We run server racks and need a power cord that joins a rack outlet to a server's supply. It is a three-core mains jumper with a C14 plug on one end and a C13 connector on the other.

1. Volume: 500,000 a year of one model.
2. Duty: 15 A continuous at 100 to 250 V, earthed, in air at 40 °C. Pins stay at or below 70 °C.
3. Heat: at most 10 W lost along the cord at 15 A, as many hang bundled behind each rack.
4. Reach: at least 1.6 m between mating faces.
5. C14 end, IEC 60320: recess 24.25 x 16.3 mm, 17 mm deep. Pins 2 x 4 mm, 12 mm long, earth 15 mm. Line and neutral 14 mm apart, earth 4 mm off their line.
6. C13 end, IEC 60320: nose 23 x 15.8 mm, at least 18 mm long, same pole positions. The server's pins are 2 x 4 mm, its earth pin 3 mm longer.
7. Either end goes in one way only, and earth makes first.
8. The C13 end pulls off by hand with 10 to 50 N. Inlets offer nothing to latch on.
9. Each cord entry holds a straight pull of 133 N, and 30 N sideways with the plug at 60 °C. If a cord tears out, earth parts last.
10. No finger reaches live metal. At least 5 mm over surfaces and seams from live metal to a hand.
11. Room: neither end exceeds 31 x 23 mm, or 75 mm from mating face to cord.
12. The maker is a cord-set moulder. Its press tools cannot coin thick metal down to a thin section.

## Design

**What the ends have to survive**

The standard fixes both mating faces, so the freedom lies behind them. Three loads size the ends. The first is 15 A through every joint. The second is 133 N on the cord, which must not reach the crimps. The third is 30 N sideways at the cord entry, which tries to lever the handle off whatever holds the pins. At 60 °C soft plastic is weak, so that is the hard case.

**Copper for a hot aisle**

At 60 °C copper has about 0.020 µΩm. A 16 AWG cord (1.31 mm²) at the shortest allowed length, 1.6 m, loses 2 x 15² x 0.0244 Ω = 11 W, which is over the limit. With 14 AWG (2.08 mm²) and 1.8 m overall, the loss is 2 x 15² x 0.0173 Ω = 7.8 W; at 20 °C it would be about 7 W. I buy SJT cord, 3 x 14 AWG, 9.3 mm across and rated for 105 °C. The extra 0.2 m is slack for routing.

**Soft handles on hard cores**

Screwed shells would need a cord clamp at each end and a million ends a year to be screwed up. PVC moulded over the cord fuses to its PVC jacket and needs no clamp, so both handles are PVC.

PVC alone cannot do the rest. The room limit allows a C14 shroud wall of at most (31 - 24.25) / 2 = 3.4 mm, and hot PVC that thin would let the pins and the recess move. The shroud is therefore glass-filled PBT with walls near 2 mm, 28.2 x 20.2 mm outside.

In the C13, contacts moulded straight into PVC could not flex. Their springs need empty pockets, so a PBT insert forms these and the PVC closes round it.

**A fork that is spring and conductor**

Each C13 contact is a fork of 0.7 mm half-hard brass strip, tinned. Two leaves lean in to a 1.6 mm gap, so a 2 mm pin spreads each by 0.2 mm. I estimate 10 N a leaf, still to be tested. With friction of 0.35 to 0.5, three contacts hold 3 x 2 x 10 N x 0.35 to 0.5 = 21 to 30 N.

The narrowest section is the neck behind the channel, 4.0 mm², which carries 15 / 4.0 = 3.8 A/mm². Phosphor bronze is the better spring, but at about 15% of copper's conductivity against 28% it would need 4.0 x 28 / 15 = 7.5 mm² for the same heat. The contacts already lie only 2.4 mm under the nose's surface, so brass wins.

**Keeping melt out of the pockets**

The contacts slide into the insert from behind until their channels meet a step. A nylon cap then drops into a slot across the insert. Its teeth fill the low necks, its front face laps the pocket mouths by at least 0.4 mm, and it blocks the contacts from backing out. A cap tight over its whole face would strain the thin web under the slot. It is therefore 0.1 mm thinner than the slot, and only two crush ribs, 0.2 mm high, are tight.

In front, steel bars of the body mould fill the insert's three windows. The pockets' outer walls are 1.15 mm thick, so the PVC is packed at no more than 15 MPa. Whether they bear that while hot isn't shown: it must be worked out before the tools are cut, and the walls thickened if they don't.

**Pins with a crimp at the back**

Solid stamped pins would need a tail coined thin enough to crimp, which this maker cannot do. I head them cold from brass wire and nickel plate them. Each has a 2 x 4 mm blade, a 5.2 mm flange to lock it in the shroud's floor, and a hollow barrel 3.2 mm across. The barrels stand 6 mm clear of the plastic and 3.8 mm apart sideways, for the crimp die. The heading die gives a conical point.

**A seam that does not bond**

PVC does not bond to PBT, so the C14 handle has to be locked on, and its seam counts as a creepage path. Behind the shroud's floor a spigot carries a groove, 2 mm long and 0.8 mm deep, in which the handle's rim sits. The seam from a live barrel runs 2.6 mm over the spigot's back, 4 mm along it, 0.8 mm across the step and 2.4 mm out to the hand: over 9 mm.

A sideways 30 N acts 43 mm behind the groove's bead: 1.3 Nm. A soft rim this shallow can roll out of its groove. Three pockets in the spigot therefore open into the groove through keyholes. A first shot of PVC fills them, and the handle's rim fuses to it there, which makes closed loops round the bead. I estimate that these hold 2 Nm at 60 °C.

The first shot also pots the crimps. It leaves the second shot as a skin of about 3 mm, where a single shot would be a thick lump that cools slowly and sinks.

**Where the cord pull goes**

The jacket is buried 20.5 mm deep in the C14 end and 13.5 mm in the C13. The shorter bond carries 133 / (π x 9.3 x 13.5) = 0.34 MPa. Inside each end the earth core has the straightest way to go, but it is cut about as long as the others, so it sags. It has about 1.5 mm of slack against 0.5 mm in the others at the C14, and 1.6 against 0.6 mm at the C13, so by these sizes it takes a pull last. A shallower sag, with a margin of only 0.2 mm, could be lost in the scatter of cutting and crimping, and a torn cord could then lose its earth first.

**What the tools ask of the shapes**

At 500,000 a year every piece earns its own tool.

- The contacts come from a progressive die: one thickness, inside radii of one thickness, and a round relief under each leaf.
- The shroud is moulded round its pins and drawn along them, with 0.5° of draft and two slides for groove and keyholes.
- The insert is drawn the same way, with one slide for the cap's slot and a socket.
- The cap is drawn through its thickness and needs no slide.
- The PVC shots part at mid height with 1° of draft. Steel pins centre the cord and hold the insert, and leave small holes.

**From reel to tested cord**

1. Mould the shroud round the three pins.
2. Cut and strip the cord; crimp the pins on one end and the contacts on the other.
3. Push the contacts into the insert and press in the cap, which seats flush only if all three are home.
4. Mould the C13 body.
5. Mould the C14 first shot, then the handle.
6. Trim the outer gates, gauge both faces, and test continuity, polarity and insulation.

**Check against the brief**

1. Volume: to be tested; cycle times are unproved, and must be measured to set the number of cavities.
2. 15 A and 70 °C: to be tested. I estimate a 22 K rise at the contacts, so 62 °C. The cord's 300 V rating covers 250 V. The 15 A rating is for North America; IEC 60320 rates this pair of connectors at 10 A. Elsewhere 15 A would need C20 and C19 ends, which don't fit your outlets and servers: before release I need to know whether all these racks are in North America.
3. Heat: met, 7.8 W against 10 W; in a hot bundle, at the cord's rated 105 °C, it would be about 9 W.
4. Reach: met, 1.8 m against 1.6 m.
5. C14 face: met for the pins, 2 x 4 mm, 12 and 15 mm long, at 14 and 4 mm; the recess is to be tested. It has its size at half depth, and draft shifts each wall by 0.07 mm at rim and floor.
6. C13 face: met for the poles, at 14 and 4 mm, and the length, 19 mm against 18 mm; the nose's width is to be tested. It is 23 mm at mid height, and draft leans each side in by up to about 0.1 mm. If a gauge rejects either face, its draft must be cut.
7. One way in, earth first: met. Chamfers key both ends. The C14 earth pin leads by 3 mm; the C13 contacts stand level and rely on the server's longer earth pin.
8. Withdrawal: to be tested. Dry it should be 21 to 30 N, but oily pins could bring it down to about 10 N, the lower limit. If they fall below it, the leaves must lean in further.
9. Cord pulls: to be tested at both ends, with 133 N straight and 30 N sideways at 60 °C; if the C14's rim rolls out, its groove must be deeper. The earth core's margin in slack is about 1 mm, which I expect to cover the scatter of cutting and crimping; before release this core must part last in a tear-out test.
10. Live metal: met. The slots are 4 x 6.2 mm at the face, too small for a finger. The shortest path is 6.5 mm against 5 mm, from a contact to the C13's face. The C14's pins are live only inside an outlet.
11. Room: met. The C14 end is 65 x 28.2 x 20.2 mm, and the C13 end 53.5 x 25.2 x 17.2 mm over its ribs, against 75 x 31 x 23 mm.
12. Maker's limit: met; no piece is coined thin. The contacts keep their strip's 0.7 mm throughout, and the pins are headed.

The weak spots are the neck, which has little section to spare, the insert's thin walls, which limit moulding pressure, and the web under the cap's slot, which carries the crush ribs' force. That force and the web's strength are still to be worked out before release.

design.py (build123d, millimetres) builds the pieces and their assembly, and ends with product, the parts list, where each made piece names the folder of its shop programs. Its other words: bodies: what moves as one, the first standing still; joins: how the copies of a body hold; cables: drawn only; order: each copy with the way it comes from, and how far; stands: false if it is held, hung or bolted down; mounted: what a wall, door or bench holds; set: formed after fitting; yearly: how many are made in a year; spec: the ratings, loads, sizes and flows of such a product; tools: tool points with their payload.

FILE: design.py
"""C13 to C14 power cord: 1.8 m, three cores of 14 AWG, 15 A at 250 V.

Each end has its own frame: y runs back from the mating face, and z points to the earth side.
"""

from functools import cache
from math import cos, hypot, radians, sin, sqrt, tan

from build123d import *


# Mating faces, IEC 60320 C13 and C14; a six-sided section is (width, height, key chamfer)
POLE_PITCH, EARTH_OFFSET = 14, 4
POLES = {"Line": (POLE_PITCH / 2, -EARTH_OFFSET / 2), "Neutral": (-POLE_PITCH / 2, -EARTH_OFFSET / 2), "Earth": (0, EARTH_OFFSET / 2)}
NOSE, NOSE_L, NOSE_R = (23, 15.8, 5), 19, 3
SLOT, WINDOW, FUNNEL, FUNNEL_ANGLE = (3, 5.2), (2.4, 4.6), 0.5, 25  # a slot in the PVC, and the insert's window behind it
RECESS, RECESS_L, RECESS_R, LEAD_IN = (24.25, 16.3, 5), 17, 2.6, 0.4
BLADE_T, BLADE_W, PIN_OUT, EARTH_LEAD = 2, 4, 12, 3

# Both ends
DRAFT, PVC_DRAFT = 0.5, 1
GATE_STUB = 0.5  # how far a trimmed gate may stand proud
EDGE_R, KEY_R, RIM_R = 2.4, 1.2, 0.5
RIB_L, RIB_W, RIB_H, RIB_PITCH = 15.6, 1.6, 0.7, 5.1
COLLAR_HOLE_D, COLLAR_HOLE_PITCH, COLLAR_HOLE_BACK, COLLAR_CONE = 1.8, 5, 4.5, 0.3

# C14 shroud, premould and grip
SHROUD, SHROUD_L, SHROUD_R = (28.2, 20.2, 6), 20, 4.4
GRIP, GRIP_END, GRIP_RIB = (25.6, 17.6, 5.2), 55, 36
GRIP_COLLAR_D, GRIP_L = 17.4, 65
SPIGOT, SPIGOT_END, SPIGOT_R = (22.4, 14.4, 4.3), 24, 3  # carries the seam 9 mm round from a live pin to the hand
GROOVE_L, GROOVE_DEPTH = 2, 0.8  # round the spigot; the grip's rim locks in it
CORING_D, CORING_L, CORING_LOW, CORING_HIGH = 3.6, 7.4, -3, (5.3, 2.7)  # pockets between the pins
KEYHOLE_HIGH, KEYHOLE_LOW = 3, 6  # widths of the holes from these pockets out to the groove
PREMOULD, PREMOULD_END, PREMOULD_R = (20, 11.4, 4.2), 52, 2
PEG_D, PEG_L, PEG_PITCH, PEG_Y = 2.6, 4, 14.4, 46.5  # holes beside the jacket, into which the grip keys

# C14 pins
TIP_L, TIP_D = 2.2, 0.8  # the header's die points the tip as a cone, not on four flats
FLANGE_D, FLANGE_L, FLANGE_Y = 5.2, 1, 18
BARREL_D, BARREL_BORE, BARREL_MOUTH = 3.2, 2.1, 0.3
BARREL_Y, BARREL_END = SPIGOT_END + 1, 30  # it stands free of the shroud, for the crimp die

# C13 body
BODY, BODY_END, BODY_RIB = (25.2, NOSE[1], 0), 45, 26.5
BODY_COLLAR_D, BODY_L, SHOULDER_R = 14.6, 53.5, 0.7
HOLD_D, HOLD_TOP, HOLD_UNDER = 1.4, (7.5, 18.5), 17.5
HOLD_DEPTH, SOCKET_Z = 1.5, 5.6  # the lower pins end on the insert, the upper ones in sockets of insert and cap
PANEL_W, PANEL_DEPTH = 7.5, 0.1

# C13 contacts; heights are taken from the pin's axis
STRIP_T, BEND_R = 0.7, 0.7  # half-hard brass strip
CHANNEL_W, CHANNEL_FLOOR, CHANNEL_TOP = 2.6, -2.8, 2.3  # inside sizes
NECK_TOP = -1.5  # the neck is the narrowest section: 4 mm2, for 15 A
LEAF_LOW, LEAF_TOP, RELIEF_R = -1.3, 1.7, 1.2  # the leaf's edges at its tip (4.2 mm2 a pair), and the radius under its root
LEAF_ANGLE = 5.8  # the leaves lean in to a gap of 1.6; with their channel they give 0.2 each to a pin, at 10 N
LIP_L, LIP_ANGLE = 1, 16
CREST_Y, ROOT_Y, CHANNEL_Y, NECK_Y, CRIMP_Y, CRIMP_END = 7.6, 12.7, 14, 17, 20.5, 25
CRIMP_R, WING_ROOT, WING_ANGLE = 0.8, -0.8, 10  # until they are crimped, the wings flare to take the conductor

# C13 insert and cap; the outline is that of the insert's rear end
INSERT_Y, POCKET_Y, CHAMBER_Y, INSERT_END = 4.8, 6.4, 26.5, 40
INSERT_X, INSERT_LOW, INSERT_R, WALL = 10.55, -7, 2, 1.1
ROOF = (INSERT_X, 2.2), (5.2, 3.2), (3.2, 6.8)
POCKET_W, POCKET_TOP, POCKET_R, STEP_Z, PLAY = 4.4, 2.7, 0.4, -2.4, 0.08
WINDOW_LEAD, THROAT = 0.2, 0.3  # lead-ins, for the pins in front and for the contacts behind
KEEL_W, KEEL_Z, KEEL_R = 6, -2.8, 1.5  # groove under the earth pocket
CAP_T, CAP_WEDGE, CAP_PLAY, CAP_LAP = 2.4, 1, 0.1, 0.4  # the slot's width, lean of each face, play behind the cap, least land beside a pocket
CRUSH_L, CRUSH_H = 1.5, 0.2  # two crush ribs on the cap's back, between the poles
NOTCH_GRIP = 0.04
CAP_Y = HOLD_TOP[1] - CAP_T / 2  # under the rear holding pin, which clamps it down during the shot

# Cord, type SJT
CORD_D = 9.3
CORE_D, CORE_CIRCLE = 3.4, 2.1
WIRE_D = 1.5  # the strands as a crimp squeezes them, by 15%; beside it they are a loose bunch of 1.9
BARE_L, STRAIGHT_L, FAN_L, BUNDLE_L = 6.5, 1, 12, 5
EARTH_SAG, EARTH_AHEAD = 2.3, 3  # slack, so that the earth core is the last to take a pull; it is back up before the others close in
WIRE_Z = CHANNEL_FLOOR + WIRE_D / 2

C14_AT = Pos(-22.4, -0.3, SHROUD[1] / 2) * Rot(Z=36)
C13_AT = Pos(10.9, -3.1, 13.7) * Rot(Z=-39) * Rot(X=-6.5) * Rot(Y=-6)
COIL = [
    (-73.5, 77, 11.9), (-78.5, 107, 14.9), (-72, 137.5, 17.2), (-55, 164.5, 18.8), (-31, 186.5, 21.4), (-0.5, 198, 24.8),
    (31, 195.5, 29.8), (56.5, 177, 32.9), (66.5, 146.5, 29.6), (55, 118, 24.3), (30.5, 99, 19.8), (0.5, 90, 17),
    (-31, 90.5, 14.2), (-59, 105, 10), (-77, 130.5, 6.6), (-81, 162, 7.2), (-68, 189, 9.3), (-41, 204, 14.1),
    (-10, 206, 13.3), (20.5, 200, 10.6), (48.5, 186.5, 10.7), (67.5, 162.5, 12), (71.5, 131, 9.1), (57, 103, 6.5),
    (29.5, 86.5, 4.9), (-2.5, 83.5, 4.7), (-32.5, 94.5, 5), (-54.5, 118, 6), (-64, 148.5, 6.8), (-58.5, 180.5, 4.9),
    (-35.5, 205, 4.8), (-5.5, 211, 4.7), (24.5, 208, 4.8), (52, 197.5, 5.4), (70, 173, 4.7), (80, 143, 5),
    (76, 110, 4.7), (58, 82, 6), (30.5, 66, 10.8), (-0.5, 60, 16.2), (-30.5, 67, 20.5), (-54, 87.5, 23.5),
    (-65, 117, 27.5), (-64, 148.5, 31.1), (-47, 175, 35.1), (-21, 191.5, 35.3), (12, 190, 30.6), (42, 177, 24.7),
    (65, 155, 20.9), (74.5, 125.5, 18.7), (72, 92.5, 13.9), (60.5, 60.5, 7),
]
STANDING, UPRIGHT = (Align.CENTER, Align.MIN), (Align.CENTER, Align.CENTER, Align.MIN)


def forward(y):
    """A cross plane that looks toward the mating face."""
    return Plane.XZ.offset(-y)


def rearward(y):
    """A cross plane that looks toward the cord."""
    return Plane((0, y, 0), x_dir=(-1, 0, 0), z_dir=(0, 1, 0))


def both_sides(*right):
    """The corners of a symmetric outline, from its right half."""
    return [*right, *[(-x, z) for x, z in reversed(right)]]


def drafted(section, plane, length, angle=DRAFT):
    """A section extruded from a plane, narrowing as it goes."""
    with BuildPart() as solids:
        for face in section.faces():
            prism = Solid.extrude(plane * face, plane.z_dir * length)
            add(prism.draft(prism.faces().filter_by(plane, reverse=True), plane, angle))
    return solids.part


def keyed(size, corner_r, side_draft=0, grow=0):
    """The six-sided section; side_draft leans its sides in from the parting line."""
    w, h, key = size[0] / 2 + grow, size[1] / 2 + grow, size[2]
    lean, parting = tan(radians(side_draft)), [(w, 0)] if side_draft else []
    with BuildSketch() as section:
        Polygon(*both_sides((w - h * lean, -h), *parting, (w - (h - key) * lean, h - key), (w - key, h)), align=None)
        fillet([v for v in section.vertices() if v.Y > 1], KEY_R)
        fillet(section.vertices().group_by(Axis.Y)[0], corner_r)
    return section.sketch


def rounded_block(size, start, end, radius):
    """A PVC block, parted at mid height; one with key chamfers butts on the shroud, and is cut flat there."""
    w, h, key = size
    front = start - 1 if key else start
    with BuildPart() as block:
        with BuildSketch():
            with Locations((0, front)):
                Rectangle(w, end - front, align=STANDING)
        extrude(amount=h / 2, both=True, taper=PVC_DRAFT)
        if key:
            split(bisect_by=rearward(start))
            chamfer(block.edges().filter_by(Axis.Y).group_by(Axis.Z)[-1], key)
        fillet([e for e in block.edges() if e.center().Y > start + 1 and abs(e.center().Z) > 0.1], radius)
    return block.part


def ribs(first, height):
    """Three cross ribs above and below a grip."""
    with BuildPart() as rib:
        with BuildSketch():
            SlotOverall(RIB_L, RIB_W)
            split(bisect_by=Plane.XZ)
        revolve(axis=Axis.X)
    with BuildPart() as rows:
        with Locations([(0, first + k * RIB_PITCH, side * (height / 2 + RIB_H - RIB_W / 2)) for k in range(3) for side in (1, -1)]):
            add(rib.part)
    return rows.part


def collar(d, start, end):
    """The round cord entry, with the holes of the pins that centre the cord in the mould."""
    with BuildPart() as entry:
        with BuildSketch():
            Polygon((0, start), (d / 2, start), (d / 2, end - COLLAR_CONE), (CORD_D / 2, end), (0, end), align=None)
        revolve(axis=Axis.Y)
        with Locations((0, end - COLLAR_HOLE_BACK)), GridLocations(COLLAR_HOLE_PITCH, 0, 2, 1):
            Cylinder(COLLAR_HOLE_D / 2, d, mode=Mode.SUBTRACT)
    return entry.part


def stub(face, d):
    """Room for the most that is left of a gate; the PVC closes round the real stub"""
    with BuildPart() as rest:
        with BuildSketch(face):
            Circle(d / 2 + 0.1)
        extrude(amount=GATE_STUB, both=True)
    return rest.part


# ---- Cord

def in_jacket(pole):
    """Where a core lies in the jacket, seen from the C13; the cores' lay and paper wrap are left out"""
    turn = radians({"Earth": 90, "Neutral": 210, "Line": 330}[pole])
    return CORE_CIRCLE * cos(turn), CORE_CIRCLE * sin(turn)


def tail(pole, male):
    """Where a core's insulation ends, and the places through which it turns in to the jacket."""
    (x, z), (u, v) = POLES[pole], in_jacket(pole)
    start = Vector(-x, BARREL_Y + BARE_L, z) if male else Vector(x, CRIMP_Y + BARE_L, z + WIRE_Z)
    a = start + Vector(Y=STRAIGHT_L)
    b = Vector(-u if male else u, a.Y + FAN_L, v)
    if pole != "Earth":
        return [start, a, b]
    c = b - Vector(Y=EARTH_AHEAD)
    return [start, a, (a + c) / 2 - Vector(Z=EARTH_SAG), c, b]


def make_bare_conductor():
    with BuildPart() as wire:
        with BuildSketch(forward(0)):
            Circle(WIRE_D / 2)
        extrude(amount=BARE_L)
    return wire.part


def bare_conductors(male):
    return [Pos(tail(pole, male)[0]) * make_bare_conductor() for pole in POLES]


@cache
def make_cord_end(male, beyond=0):
    """The length of cord that lies in one end: the jacket, and three cores that fan out of it."""
    with BuildPart() as end:
        for pole in POLES:
            start, *fan = tail(pole, male)
            with BuildLine():
                Line(start, fan[0])
                for a, b in zip(fan, fan[1:]):
                    if a.Z == b.Z:  # the earth core's last length is straight
                        Line(a, b)
                    else:
                        TangentArc(a, (a + b) / 2, tangent=(0, 1, 0))
                        TangentArc(b, (a + b) / 2, tangent=(0, -1, 0))
            with BuildSketch(Plane(start, z_dir=(0, 1, 0))):
                Circle(CORE_D / 2)
            sweep()
        with BuildSketch(forward(b.Y)):  # the gap between the cores, too narrow for the melt, is drawn solid
            Circle(CORE_CIRCLE)
        extrude(amount=BUNDLE_L)
        with BuildSketch(rearward(b.Y)):
            Circle(CORD_D / 2)
        extrude(amount=(GRIP_L if male else BODY_L) + beyond - b.Y)
    return end.part


def run(u=0, v=0):
    """Places and directions along the coil, from the C14's entry to the C13's, u and v off the cord's axis."""
    start, end = Plane(C14_AT * Pos(Y=GRIP_L)), Plane(C13_AT * Pos(Y=BODY_L))
    points = [start.origin, *map(Vector, COIL), end.origin]
    line = Edge.make_spline(points, [start.y_dir, -end.y_dir], scale=False)
    for point in points:
        ahead = line.tangent_at(point)
        side = (end.z_dir if point == end.origin else start.z_dir).cross(ahead).normalized()
        yield "cord", point + side * u + ahead.cross(side) * v, ahead


def core_run(pole):
    """One core, from its pin to its contact."""
    c14, c13 = Plane(C14_AT), Plane(C13_AT)
    return [*[("cord", c14.from_local_coords(p), c14.y_dir) for p in tail(pole, True)], *run(*in_jacket(pole)),
            *[("cord", c13.from_local_coords(p), -c13.y_dir) for p in reversed(tail(pole, False))]]


# ---- C14 end

SHROUD_GATE = Plane((POLE_PITCH / 4, SPIGOT_END, 0), z_dir=(0, 1, 0)), 2.2  # place and diameter
PREMOULD_GATE = Plane((PREMOULD[0] / 2, (SPIGOT_END + PREMOULD_END) / 2, 0), z_dir=(1, 0, 0)), 2.4


def pin_profile(out):
    """Half of a pin's section along its axis, as (radius, y)."""
    tip, r, flange_end = RECESS_L - out, round(hypot(BLADE_T, BLADE_W) / 2 + 0.05, 1), FLANGE_Y + FLANGE_L
    return [(0, tip), (TIP_D / 2, tip), (r, tip + TIP_L), (r, FLANGE_Y),
            (FLANGE_D / 2, FLANGE_Y), (FLANGE_D / 2, flange_end), (BARREL_D / 2, flange_end),
            (BARREL_D / 2, BARREL_END), (BARREL_BORE / 2 + BARREL_MOUTH, BARREL_END),
            (BARREL_BORE / 2, BARREL_END - BARREL_MOUTH), (BARREL_BORE / 2, BARREL_Y), (0, BARREL_Y)]


@cache
def make_pin(out=PIN_OUT, crimped=True):
    """A flat IEC 60320 pin, with a flange that locks it in the shroud and a crimp barrel."""
    with BuildPart() as pin:
        with BuildSketch():
            Polygon(*pin_profile(out), align=None)
        revolve(axis=Axis.Y)
        with BuildSketch(forward(FLANGE_Y)):  # flats of the blade
            Circle(FLANGE_D)
            Rectangle(BLADE_T, BLADE_W, mode=Mode.SUBTRACT)
        extrude(amount=FLANGE_Y, mode=Mode.SUBTRACT)
        if crimped:  # the barrel is closed on the conductor, to a hexagon of the same metal
            split(bisect_by=forward(BARREL_Y))
            with BuildSketch(rearward(BARREL_Y)):
                RegularPolygon(0.55 * sqrt(BARREL_D**2 - BARREL_BORE**2 + WIRE_D**2), 6)
                Circle(WIRE_D / 2, mode=Mode.SUBTRACT)
            extrude(amount=BARREL_END - BARREL_Y)
    return pin.part


def make_earth_pin(crimped=True):
    return make_pin(PIN_OUT + EARTH_LEAD, crimped)


def pins(crimped=True):
    """Line, neutral and earth pin in their places: the mirror image of the C13."""
    pin = make_pin(PIN_OUT, crimped)
    return [Pos(-x, 0, z) * piece for (x, z), piece in zip(POLES.values(), (pin, pin, make_earth_pin(crimped)))]


def recess():
    """IEC 60320 C14; it has the standard's size at half depth."""
    return drafted(keyed(RECESS, RECESS_R, grow=RECESS_L / 2 * tan(radians(DRAFT))), rearward(0), RECESS_L)


def coring():
    """Three pockets in the spigot, which the premould fills."""
    with BuildSketch() as section:
        with Locations((0, CORING_LOW)):
            SlotOverall(CORING_L, CORING_D)
        with Locations(both_sides(CORING_HIGH)):
            Circle(CORING_D / 2)
    return drafted(section.sketch, forward(SPIGOT_END), SPIGOT_END - SHROUD_L)


def groove_root():
    return keyed(SPIGOT, SPIGOT_R - GROOVE_DEPTH, PVC_DRAFT, -GROOVE_DEPTH)


def keyholes():
    """The premould hooks behind the spigot's bead through these and fuses to the grip's rim, which then can't roll out of its groove."""
    with BuildPart() as holes:
        with BuildSketch(rearward(SHROUD_L)):
            with Locations(both_sides(CORING_HIGH)):
                Rectangle(KEYHOLE_HIGH, SPIGOT[1], align=STANDING)
            with Locations((0, CORING_LOW)):
                Rectangle(KEYHOLE_LOW, SPIGOT[1], align=(Align.CENTER, Align.MAX))
            add(groove_root(), mode=Mode.INTERSECT)
        extrude(amount=GROOVE_L)
    return holes.part


@cache
def shroud_form():
    """The shroud round the recess, its floor, and the grooved spigot behind it."""
    with BuildPart() as shroud:
        add(drafted(keyed(SHROUD, SHROUD_R), forward(SHROUD_L), SHROUD_L))
        fillet(shroud.edges().group_by(Axis.Y)[0], RIM_R)
        add(recess(), mode=Mode.SUBTRACT)
        chamfer(shroud.faces().sort_by(Axis.Y)[0].inner_wires()[0].edges(), LEAD_IN)
        with BuildSketch(rearward(SHROUD_L)):
            add(groove_root())
        extrude(amount=GROOVE_L)
        with BuildSketch(forward(SPIGOT_END)):
            add(keyed(SPIGOT, SPIGOT_R))
        extrude(amount=SPIGOT_END - SHROUD_L - GROOVE_L)
        add([coring(), keyholes()], mode=Mode.SUBTRACT)
    return shroud.part


def make_shroud():
    with BuildPart() as shroud:
        add(shroud_form())
        add(pins(), mode=Mode.SUBTRACT)
    return shroud.part


@cache
def premould_form():
    """The first shot pots the crimps and ties the jacket to the shroud, so that the grip is a skin of about 3 mm."""
    with BuildPart() as premould:
        add([rounded_block(PREMOULD, SPIGOT_END, PREMOULD_END, PREMOULD_R), coring(), keyholes()])
        with BuildSketch() as pegs:
            with Locations(both_sides((PEG_PITCH / 2, PEG_Y))):
                Circle(PEG_D / 2)
        add(drafted(pegs.sketch, Plane.XY.offset(-PREMOULD[1] / 2), PEG_L, PVC_DRAFT), mode=Mode.SUBTRACT)
    return premould.part


def make_premould():
    with BuildPart() as premould:
        add(premould_form())
        add([stub(*SHROUD_GATE), *pins(), *bare_conductors(True), make_cord_end(True)], mode=Mode.SUBTRACT)
    return premould.part


@cache
def grip_form():
    with BuildPart() as grip:
        add(rounded_block(GRIP, SHROUD_L, GRIP_END, EDGE_R))
        add(collar(GRIP_COLLAR_D, GRIP_END - 2 * EDGE_R, GRIP_L))
        add(ribs(GRIP_RIB, GRIP[1]))
    return grip.part


def make_grip():
    with BuildPart() as grip:
        add(grip_form())
        add([shroud_form(), premould_form(), stub(*PREMOULD_GATE), make_cord_end(True)], mode=Mode.SUBTRACT)
    return grip.part


# ---- C13 end

WALL_X, FLOOR_Z = (CHANNEL_W + STRIP_T) / 2, CHANNEL_FLOOR - STRIP_T / 2
LEAF_L = (ROOT_Y - CREST_Y) / cos(radians(LEAF_ANGLE))


def bent_strip(*corners):
    """The section of the contact strip along a centre line."""
    with BuildSketch() as section:
        with BuildLine():
            FilletPolyline(*corners, radius=BEND_R + STRIP_T / 2)
        trace(line_width=STRIP_T)
    return section.sketch


def trough(grow, top, top_r=POCKET_R):
    """The inside of the contact's channel, larger by grow, and closed at the height top."""
    with BuildSketch() as section:
        with Locations((0, CHANNEL_FLOOR - grow)):
            Rectangle(CHANNEL_W + 2 * grow, top - CHANNEL_FLOOR + grow, align=STANDING)
        fillet(section.vertices().group_by(Axis.Y)[0], BEND_R + grow)
        fillet(section.vertices().group_by(Axis.Y)[-1], top_r)
    return section.sketch


def crimp_section():
    """The two wings, rolled down on the conductor while the floor keeps its shape; their curl and seam are left out"""
    with BuildSketch() as section:
        add(trough(STRIP_T, CHANNEL_FLOOR + WIRE_D + STRIP_T, CRIMP_R))
        with Locations((0, WIRE_Z)):
            Circle(WIRE_D / 2, mode=Mode.SUBTRACT)
    return section.sketch


def channel(top, *wing):
    """The contact's section, with upright walls to the height top."""
    return bent_strip(*both_sides(*wing, (WALL_X, top), (WALL_X, FLOOR_Z)))


WING_L = (crimp_section().area - channel(WING_ROOT).area) / (2 * STRIP_T)


@cache
def make_contact(crimped=True):
    """A fork whose two leaves press on the flats of the pin; a low neck parts its channel from the crimp wings."""
    crest = Vector(WALL_X, ROOT_Y) + Vector(0, -LEAF_L).rotate(Axis.Z, -LEAF_ANGLE)
    lip = crest + Vector(0, -LIP_L).rotate(Axis.Z, LIP_ANGLE)
    wing = Vector(WALL_X, WING_ROOT) + Vector(0, WING_L).rotate(Axis.Z, -WING_ANGLE)
    with BuildPart() as contact:
        with BuildSketch(Plane.XY.offset(LEAF_LOW)):
            add(bent_strip((WALL_X, CHANNEL_Y), (WALL_X, ROOT_Y), crest, lip))
            mirror(about=Plane.YZ)
        extrude(amount=CHANNEL_TOP - LEAF_LOW)
        with BuildSketch(forward(CRIMP_Y)):
            add(channel(CHANNEL_TOP))
        extrude(amount=CRIMP_Y - CHANNEL_Y + RELIEF_R)
        with BuildSketch(Plane.YZ):  # the relief under the leaves, their taper, and the notch over the neck
            with Locations((CHANNEL_Y, LEAF_LOW)):
                RectangleRounded(CHANNEL_Y, CHANNEL_Y, RELIEF_R, align=Align.MAX)
            Polygon((0, LEAF_TOP), (CREST_Y, LEAF_TOP), (ROOT_Y, CHANNEL_TOP), (0, CHANNEL_TOP), align=None)
            with Locations((NECK_Y, NECK_TOP)):
                Rectangle(CRIMP_Y - NECK_Y, CHANNEL_TOP - NECK_TOP, align=Align.MIN)
        extrude(amount=POCKET_W, both=True, mode=Mode.SUBTRACT)
        with BuildSketch(forward(CRIMP_END)):
            add(crimp_section() if crimped else channel(WING_ROOT, (wing.X, wing.Y)))
        extrude(amount=CRIMP_END - CRIMP_Y)
    return contact.part


def contacts():
    return [Pos(x, 0, z) * make_contact() for x, z in POLES.values()]


CAP_END, LAND_Z = CAP_Y + CAP_T, NECK_TOP - EARTH_OFFSET / 2
CAP_BACK = rearward(CAP_END - CAP_PLAY).rotated((-CAP_WEDGE, 0, 0))

INSERT_GATE = Plane((POLE_PITCH / 4, INSERT_Y, EARTH_OFFSET / 4), z_dir=(0, -1, 0)), 2.2
CAP_GATE = Plane((INSERT_X - (INSERT_END - CAP_END) * tan(radians(DRAFT)), CAP_END - CAP_PLAY, 0), z_dir=(1, 0, 0)), 1.4


def at_poles(section):
    with BuildSketch() as three:
        with Locations(*POLES.values()):
            add(section)
    return three.sketch

def outline():
    with BuildSketch() as section:
        Polygon(*both_sides((INSERT_X, INSERT_LOW), *ROOF), align=None)
        fillet(section.vertices().group_by(Axis.Y)[0], INSERT_R)
    return section.sketch


def envelope():
    return drafted(outline(), forward(INSERT_END), INSERT_END - INSERT_Y)


def pocket(play, floor=-NOSE[1]):
    """The three pockets' section: below, the outside of the contact's channel with this play; above, room for it to open."""
    with BuildSketch() as section:
        with Locations((0, NECK_TOP)):
            Rectangle(POCKET_W, POCKET_TOP - NECK_TOP, align=STANDING)
        fillet(section.vertices().group_by(Axis.Y)[-1], POCKET_R)
        add(trough(STRIP_T + play, 0))
        split(bisect_by=Plane.XZ.offset(-floor), keep=Keep.BOTTOM)
    return at_poles(section.sketch)


@cache
def pockets():
    """From the rear: a hood that is open below, three throats, the seats of the necks, the pockets, and a step that stops the contacts."""
    mouths = at_poles(trough(STRIP_T + THROAT, POCKET_TOP + THROAT, POCKET_R + THROAT))
    with BuildSketch() as hood:
        add(outline())
        offset(amount=-WALL, kind=Kind.INTERSECTION)
        with Locations((0, INSERT_LOW + INSERT_R)):
            Rectangle(*NOSE[:2], align=(Align.CENTER, Align.MAX))
    with BuildPart() as room:
        add(drafted(hood.sketch, forward(INSERT_END), INSERT_END - CHAMBER_Y))
        add(drafted(mouths, rearward(CAP_END + THROAT), CHAMBER_Y - CAP_END, -DRAFT))
        add(drafted(mouths, forward(CAP_END + THROAT), THROAT, 45))
        with BuildSketch(rearward(CAP_Y - PLAY)):  # the seats have no play; the core strips over so low a bead
            add(pocket(0))
        extrude(amount=PLAY + CAP_T + THROAT)
        add(drafted(pocket(PLAY), forward(CAP_Y - PLAY), CAP_Y - CHANNEL_Y))
        add(drafted(pocket(PLAY, STEP_Z), forward(CAP_Y - PLAY), CAP_Y - PLAY - POCKET_Y))
    return room.part


def windows():
    """The openings in the insert's front wall; the load bars of the body's mould fill them and seat in their lead-ins."""
    with BuildSketch() as section:
        Rectangle(*WINDOW)
    with BuildPart() as openings:
        with BuildSketch(forward(POCKET_Y)):
            add(at_poles(section.sketch))
        extrude(amount=POCKET_Y - INSERT_Y)
        add(drafted(at_poles(section.sketch), forward(INSERT_Y + WINDOW_LEAD), WINDOW_LEAD, -45))
    return openings.part


def wedge(teeth=False):
    """The slot for the cap, down to the level of the contacts' necks; teeth add the inside of each neck."""
    foot = POCKET_W / 2 + CAP_LAP
    with BuildPart() as slot:
        with BuildSketch(rearward(INSERT_Y)):
            Polygon(*both_sides((foot, LAND_Z + EARTH_OFFSET), (POLE_PITCH / 2 - foot, LAND_Z), (NOSE[0], LAND_Z), (NOSE[0], NOSE[0])), align=None)
            if teeth:
                add(at_poles(trough(0, POCKET_TOP)))
        extrude(amount=INSERT_END)
        split(bisect_by=rearward(CAP_Y).rotated((CAP_WEDGE, 0, 0)))
        split(bisect_by=forward(CAP_END).rotated((-CAP_WEDGE, 0, 0)))
    return slot.part


def holding_pins():
    """The four pins that hold the insert in the body's mould."""
    with BuildPart() as steel:
        with Locations([(0, y, SOCKET_Z) for y in HOLD_TOP]):
            Cylinder(HOLD_D / 2, NOSE[0], align=UPRIGHT)
        with Locations([(x, y, -NOSE[1] / 2) for x, y in both_sides((POLE_PITCH / 2, HOLD_UNDER))]):
            Cylinder(HOLD_D / 2, 2 * HOLD_DEPTH)
    return steel.part


def socket():
    """The front holding pin, which enters the insert's roof."""
    return holding_pins().solids().sort_by(Axis.Y)[0]


@cache
def make_insert():
    """Three pockets give the leaves room to flex, and stop them before they are overbent."""
    with BuildPart() as insert:
        add(envelope())
        with BuildSketch() as keel:
            with Locations((0, KEEL_Z)):
                RectangleRounded(KEEL_W, NOSE[1], KEEL_R, align=(Align.CENTER, Align.MAX))
        add(drafted(keel.sketch, rearward(INSERT_Y), CHAMBER_Y - WALL - INSERT_Y), mode=Mode.SUBTRACT)
        add([pockets(), windows(), wedge(), socket()], mode=Mode.SUBTRACT)
    return insert.part


@cache
def cap_room():
    """The cap, with the play behind it; the film of PVC that creeps in there is left out"""
    with BuildPart() as room:
        add(wedge(teeth=True))
        add(envelope(), mode=Mode.INTERSECT)
        with Locations((0, HOLD_TOP[1], SOCKET_Z)):  # the notch grips the rear holding pin
            Box(HOLD_D - NOTCH_GRIP, 2 * CAP_T, NOSE[1], align=UPRIGHT, mode=Mode.SUBTRACT)
    return room.part


def make_cap():
    """A wedge that shuts the pockets like a sluice gate: its face laps their mouths, and its teeth press each neck into its seat."""
    with BuildPart() as cap:
        add(cap_room())
        split(bisect_by=CAP_BACK, keep=Keep.BOTTOM)
        with Locations(CAP_BACK), GridLocations(POLE_PITCH / 2, 0, 2, 1):  # the ribs press it forward, and yield before the insert cracks
            Box(CRUSH_H * sqrt(2), CRUSH_L, CRUSH_H * sqrt(2), rotation=(0, 45, 0))
    return cap.part


def wired_insert():
    """All that lies in the body's mould, but for the cord."""
    with BuildPart() as film:  # behind the cap, the 0.3 of PVC between each crimp and its trough is left out
        with BuildSketch(forward(CRIMP_END)):
            add(at_poles(trough(STRIP_T + THROAT + PLAY, NECK_TOP + STRIP_T)))
        extrude(amount=CRIMP_END - HOLD_TOP[1])
    return [make_insert(), cap_room(), film.part, *contacts(), *bare_conductors(False), stub(*INSERT_GATE), stub(*CAP_GATE)]


def slots():
    """Three slots with funnels, IEC 60320 C13."""
    depth = FUNNEL / tan(radians(FUNNEL_ANGLE))
    with BuildPart() as cores:
        for grow, y, length, angle in ((2 * FUNNEL, 0, depth, FUNNEL_ANGLE), (0, depth, INSERT_Y - depth, DRAFT)):
            with BuildSketch() as mouths:
                with Locations(*POLES.values()):
                    Rectangle(SLOT[0] + grow, SLOT[1] + grow)
            add(drafted(mouths.sketch, rearward(y), length, angle))
    return cores.part


@cache
def body_form():
    """The IEC 60320 C13 nose, the grip and the collar."""
    h = BODY[1] / 2
    with BuildPart() as body:
        add(rounded_block(BODY, NOSE_L, BODY_END, EDGE_R))
        fillet(body.edges().filter_by_position(Axis.Y, NOSE_L + 0.01, NOSE_L + 1), SHOULDER_R)
        with BuildSketch(rearward(0)):
            add(keyed(NOSE, NOSE_R, PVC_DRAFT))
        extrude(amount=NOSE_L + 1)
        fillet(body.edges().group_by(Axis.Y)[0], RIM_R)
        add([slots(), windows()], mode=Mode.SUBTRACT)
        add(collar(BODY_COLLAR_D, BODY_END - 2 * EDGE_R, BODY_L))
        add(ribs(BODY_RIB, BODY[1]))
        with Locations((0, NOSE_L / 2, -h)):  # shallow panel under the nose
            Box(PANEL_W, NOSE_L, 2 * PANEL_DEPTH, mode=Mode.SUBTRACT)
        add(holding_pins(), mode=Mode.SUBTRACT)
    return body.part


def make_body():
    """The melt pots crimps and cores; the three pockets are shut off from it by the cap and the load bars, and stay empty."""
    with BuildPart() as body:
        add(body_form())
        add([*wired_insert(), make_cord_end(False)], mode=Mode.SUBTRACT)
    return body.part.solids().sort_by(SortBy.VOLUME)[-1]


if __name__ == "__main__":
    assembly = Compound(children=[
        C14_AT * make_cord_end(True),  # C14 cord end-1
        C13_AT * make_cord_end(False),  # C13 cord end-1
        *[at * wire for at, male in ((C14_AT, True), (C13_AT, False)) for wire in bare_conductors(male)],  # Bare conductor
        *[C14_AT * pin for pin in pins()[:2]],  # Pin
        C14_AT * pins()[2],  # Earth pin-1
        C14_AT * make_shroud(),  # C14 shroud-1
        C14_AT * make_premould(),  # C14 premould-1
        C14_AT * make_grip(),  # C14 grip-1
        *[C13_AT * contact for contact in contacts()],  # Contact
        C13_AT * make_insert(),  # C13 insert-1
        C13_AT * make_cap(),  # C13 cap-1
        C13_AT * make_body(),  # C13 body-1
    ])

CORD, BLACK = "cord SJT 3 x 14 AWG, 300 V, 15 A, 105 C", "#2a2a2c plastic"
CORES = {"Line": "black", "Neutral": "white", "Earth": "green"}
WIRES = [f"Bare conductor-{n}" for n in range(1, 7)]
PINS, CONTACTS = ["Pin-1", "Pin-2", "Earth pin-1"], ["Contact-1", "Contact-2", "Contact-3"]
C13, C14 = Plane(C13_AT), Plane(C14_AT)

product = {
    "name": "C13 to C14 power cord",
    "yearly": 500000,
    "pieces": {
        # One bought cord: only its ends are pieces; the run between them is under cables, and its 230 g are not counted
        "C14 cord end": {"bought": CORD, "material": "PVC", "finish": BLACK},
        "C13 cord end": {"bought": CORD, "material": "PVC", "finish": BLACK},
        "Bare conductor": {"bought": CORD, "material": "copper", "finish": "copper"},
        "Pin": {"folder": "pin", "material": "brass C260", "finish": "nickel", "set": True},
        "Earth pin": {"folder": "earth_pin", "material": "brass C260", "finish": "nickel", "set": True},
        "C14 shroud": {"folder": "c14_shroud", "material": "PBT-GF30 V0", "finish": BLACK},
        # PVC, here and in the C13 body, is the soft, flame-retardant cord grade for 105 C
        "C14 premould": {"folder": "c14_premould", "material": "PVC", "finish": BLACK},
        "C14 grip": {"folder": "c14_grip", "material": "PVC", "finish": BLACK},
        "Contact": {"folder": "contact", "material": "brass C260", "finish": "tin", "set": True},
        "C13 insert": {"folder": "c13_insert", "material": "PBT-GF30 V0", "finish": "black plastic"},
        "C13 cap": {"folder": "c13_cap", "material": "PA6 V0", "finish": "black plastic"},
        "C13 body": {"folder": "c13_body", "material": "PVC", "finish": BLACK},
    },
    "bodies": {"cord": ["C14 shroud-1"]},
    "joins": [
        *[[terminal, wire, "crimp"] for terminal, wire in zip(PINS + CONTACTS, WIRES)],
        *[["C14 shroud-1", pin, "overmould"] for pin in PINS],
        *[["C14 premould-1", inside, "overmould"] for inside in ("C14 shroud-1", "C14 cord end-1", *PINS, *WIRES[:3])],
        *[["C14 grip-1", inside, "overmould"] for inside in ("C14 shroud-1", "C14 cord end-1", "C14 premould-1")],
        ["C13 cap-1", "C13 insert-1", "press"],
        *[["C13 body-1", inside, "overmould"] for inside in ("C13 insert-1", "C13 cap-1", "C13 cord end-1", *CONTACTS, *WIRES[3:])],
    ],
    "cables": [
        {"d": CORD_D, "finish": BLACK, "through": list(run())},
        *[{"d": CORE_D, "finish": f"{colour} plastic", "through": core_run(pole)} for pole, colour in CORES.items()],
    ],
    "order": [
        {"put": ["C14 cord end-1", "C13 cord end-1", *WIRES]},
        {"group": "pin carrier", "steps": [{"put": PINS}, {"put": ["C14 shroud-1"], "from": -C14.y_dir, "travel": 35}]},
        {"put": ["@pin carrier"], "from": -C14.y_dir, "travel": 20},
        {"put": CONTACTS, "from": -C13.y_dir, "travel": 10},
        {"put": ["C13 insert-1"], "from": -C13.y_dir, "travel": 40},
        {"put": ["C13 cap-1"], "from": C13.z_dir, "travel": 15},
        {"put": ["C13 body-1"], "from": C13.z_dir, "travel": 25},
        {"put": ["C14 premould-1"], "from": C14.z_dir, "travel": 25},
        {"put": ["C14 grip-1"], "from": C14.y_dir, "travel": 50},
    ],
    "stands": False, "mounted": ["C14 shroud-1", "C13 body-1"],
    "spec": {
        "mates": [["C13 body-1", "C13"], ["C14 shroud-1", "C14"]],
        "swap": {"pull": C14.y_dir, "grip": "C14 grip-1", "tools": False},  # no latch: the outlet's contacts hold it by friction
        "volts": 250, "watts": 7, "ip": 20,  # the watts are its own loss at 15 A
        "amps": {copy: 15 for copy in (*PINS[:2], *CONTACTS[:2])},
    },
}
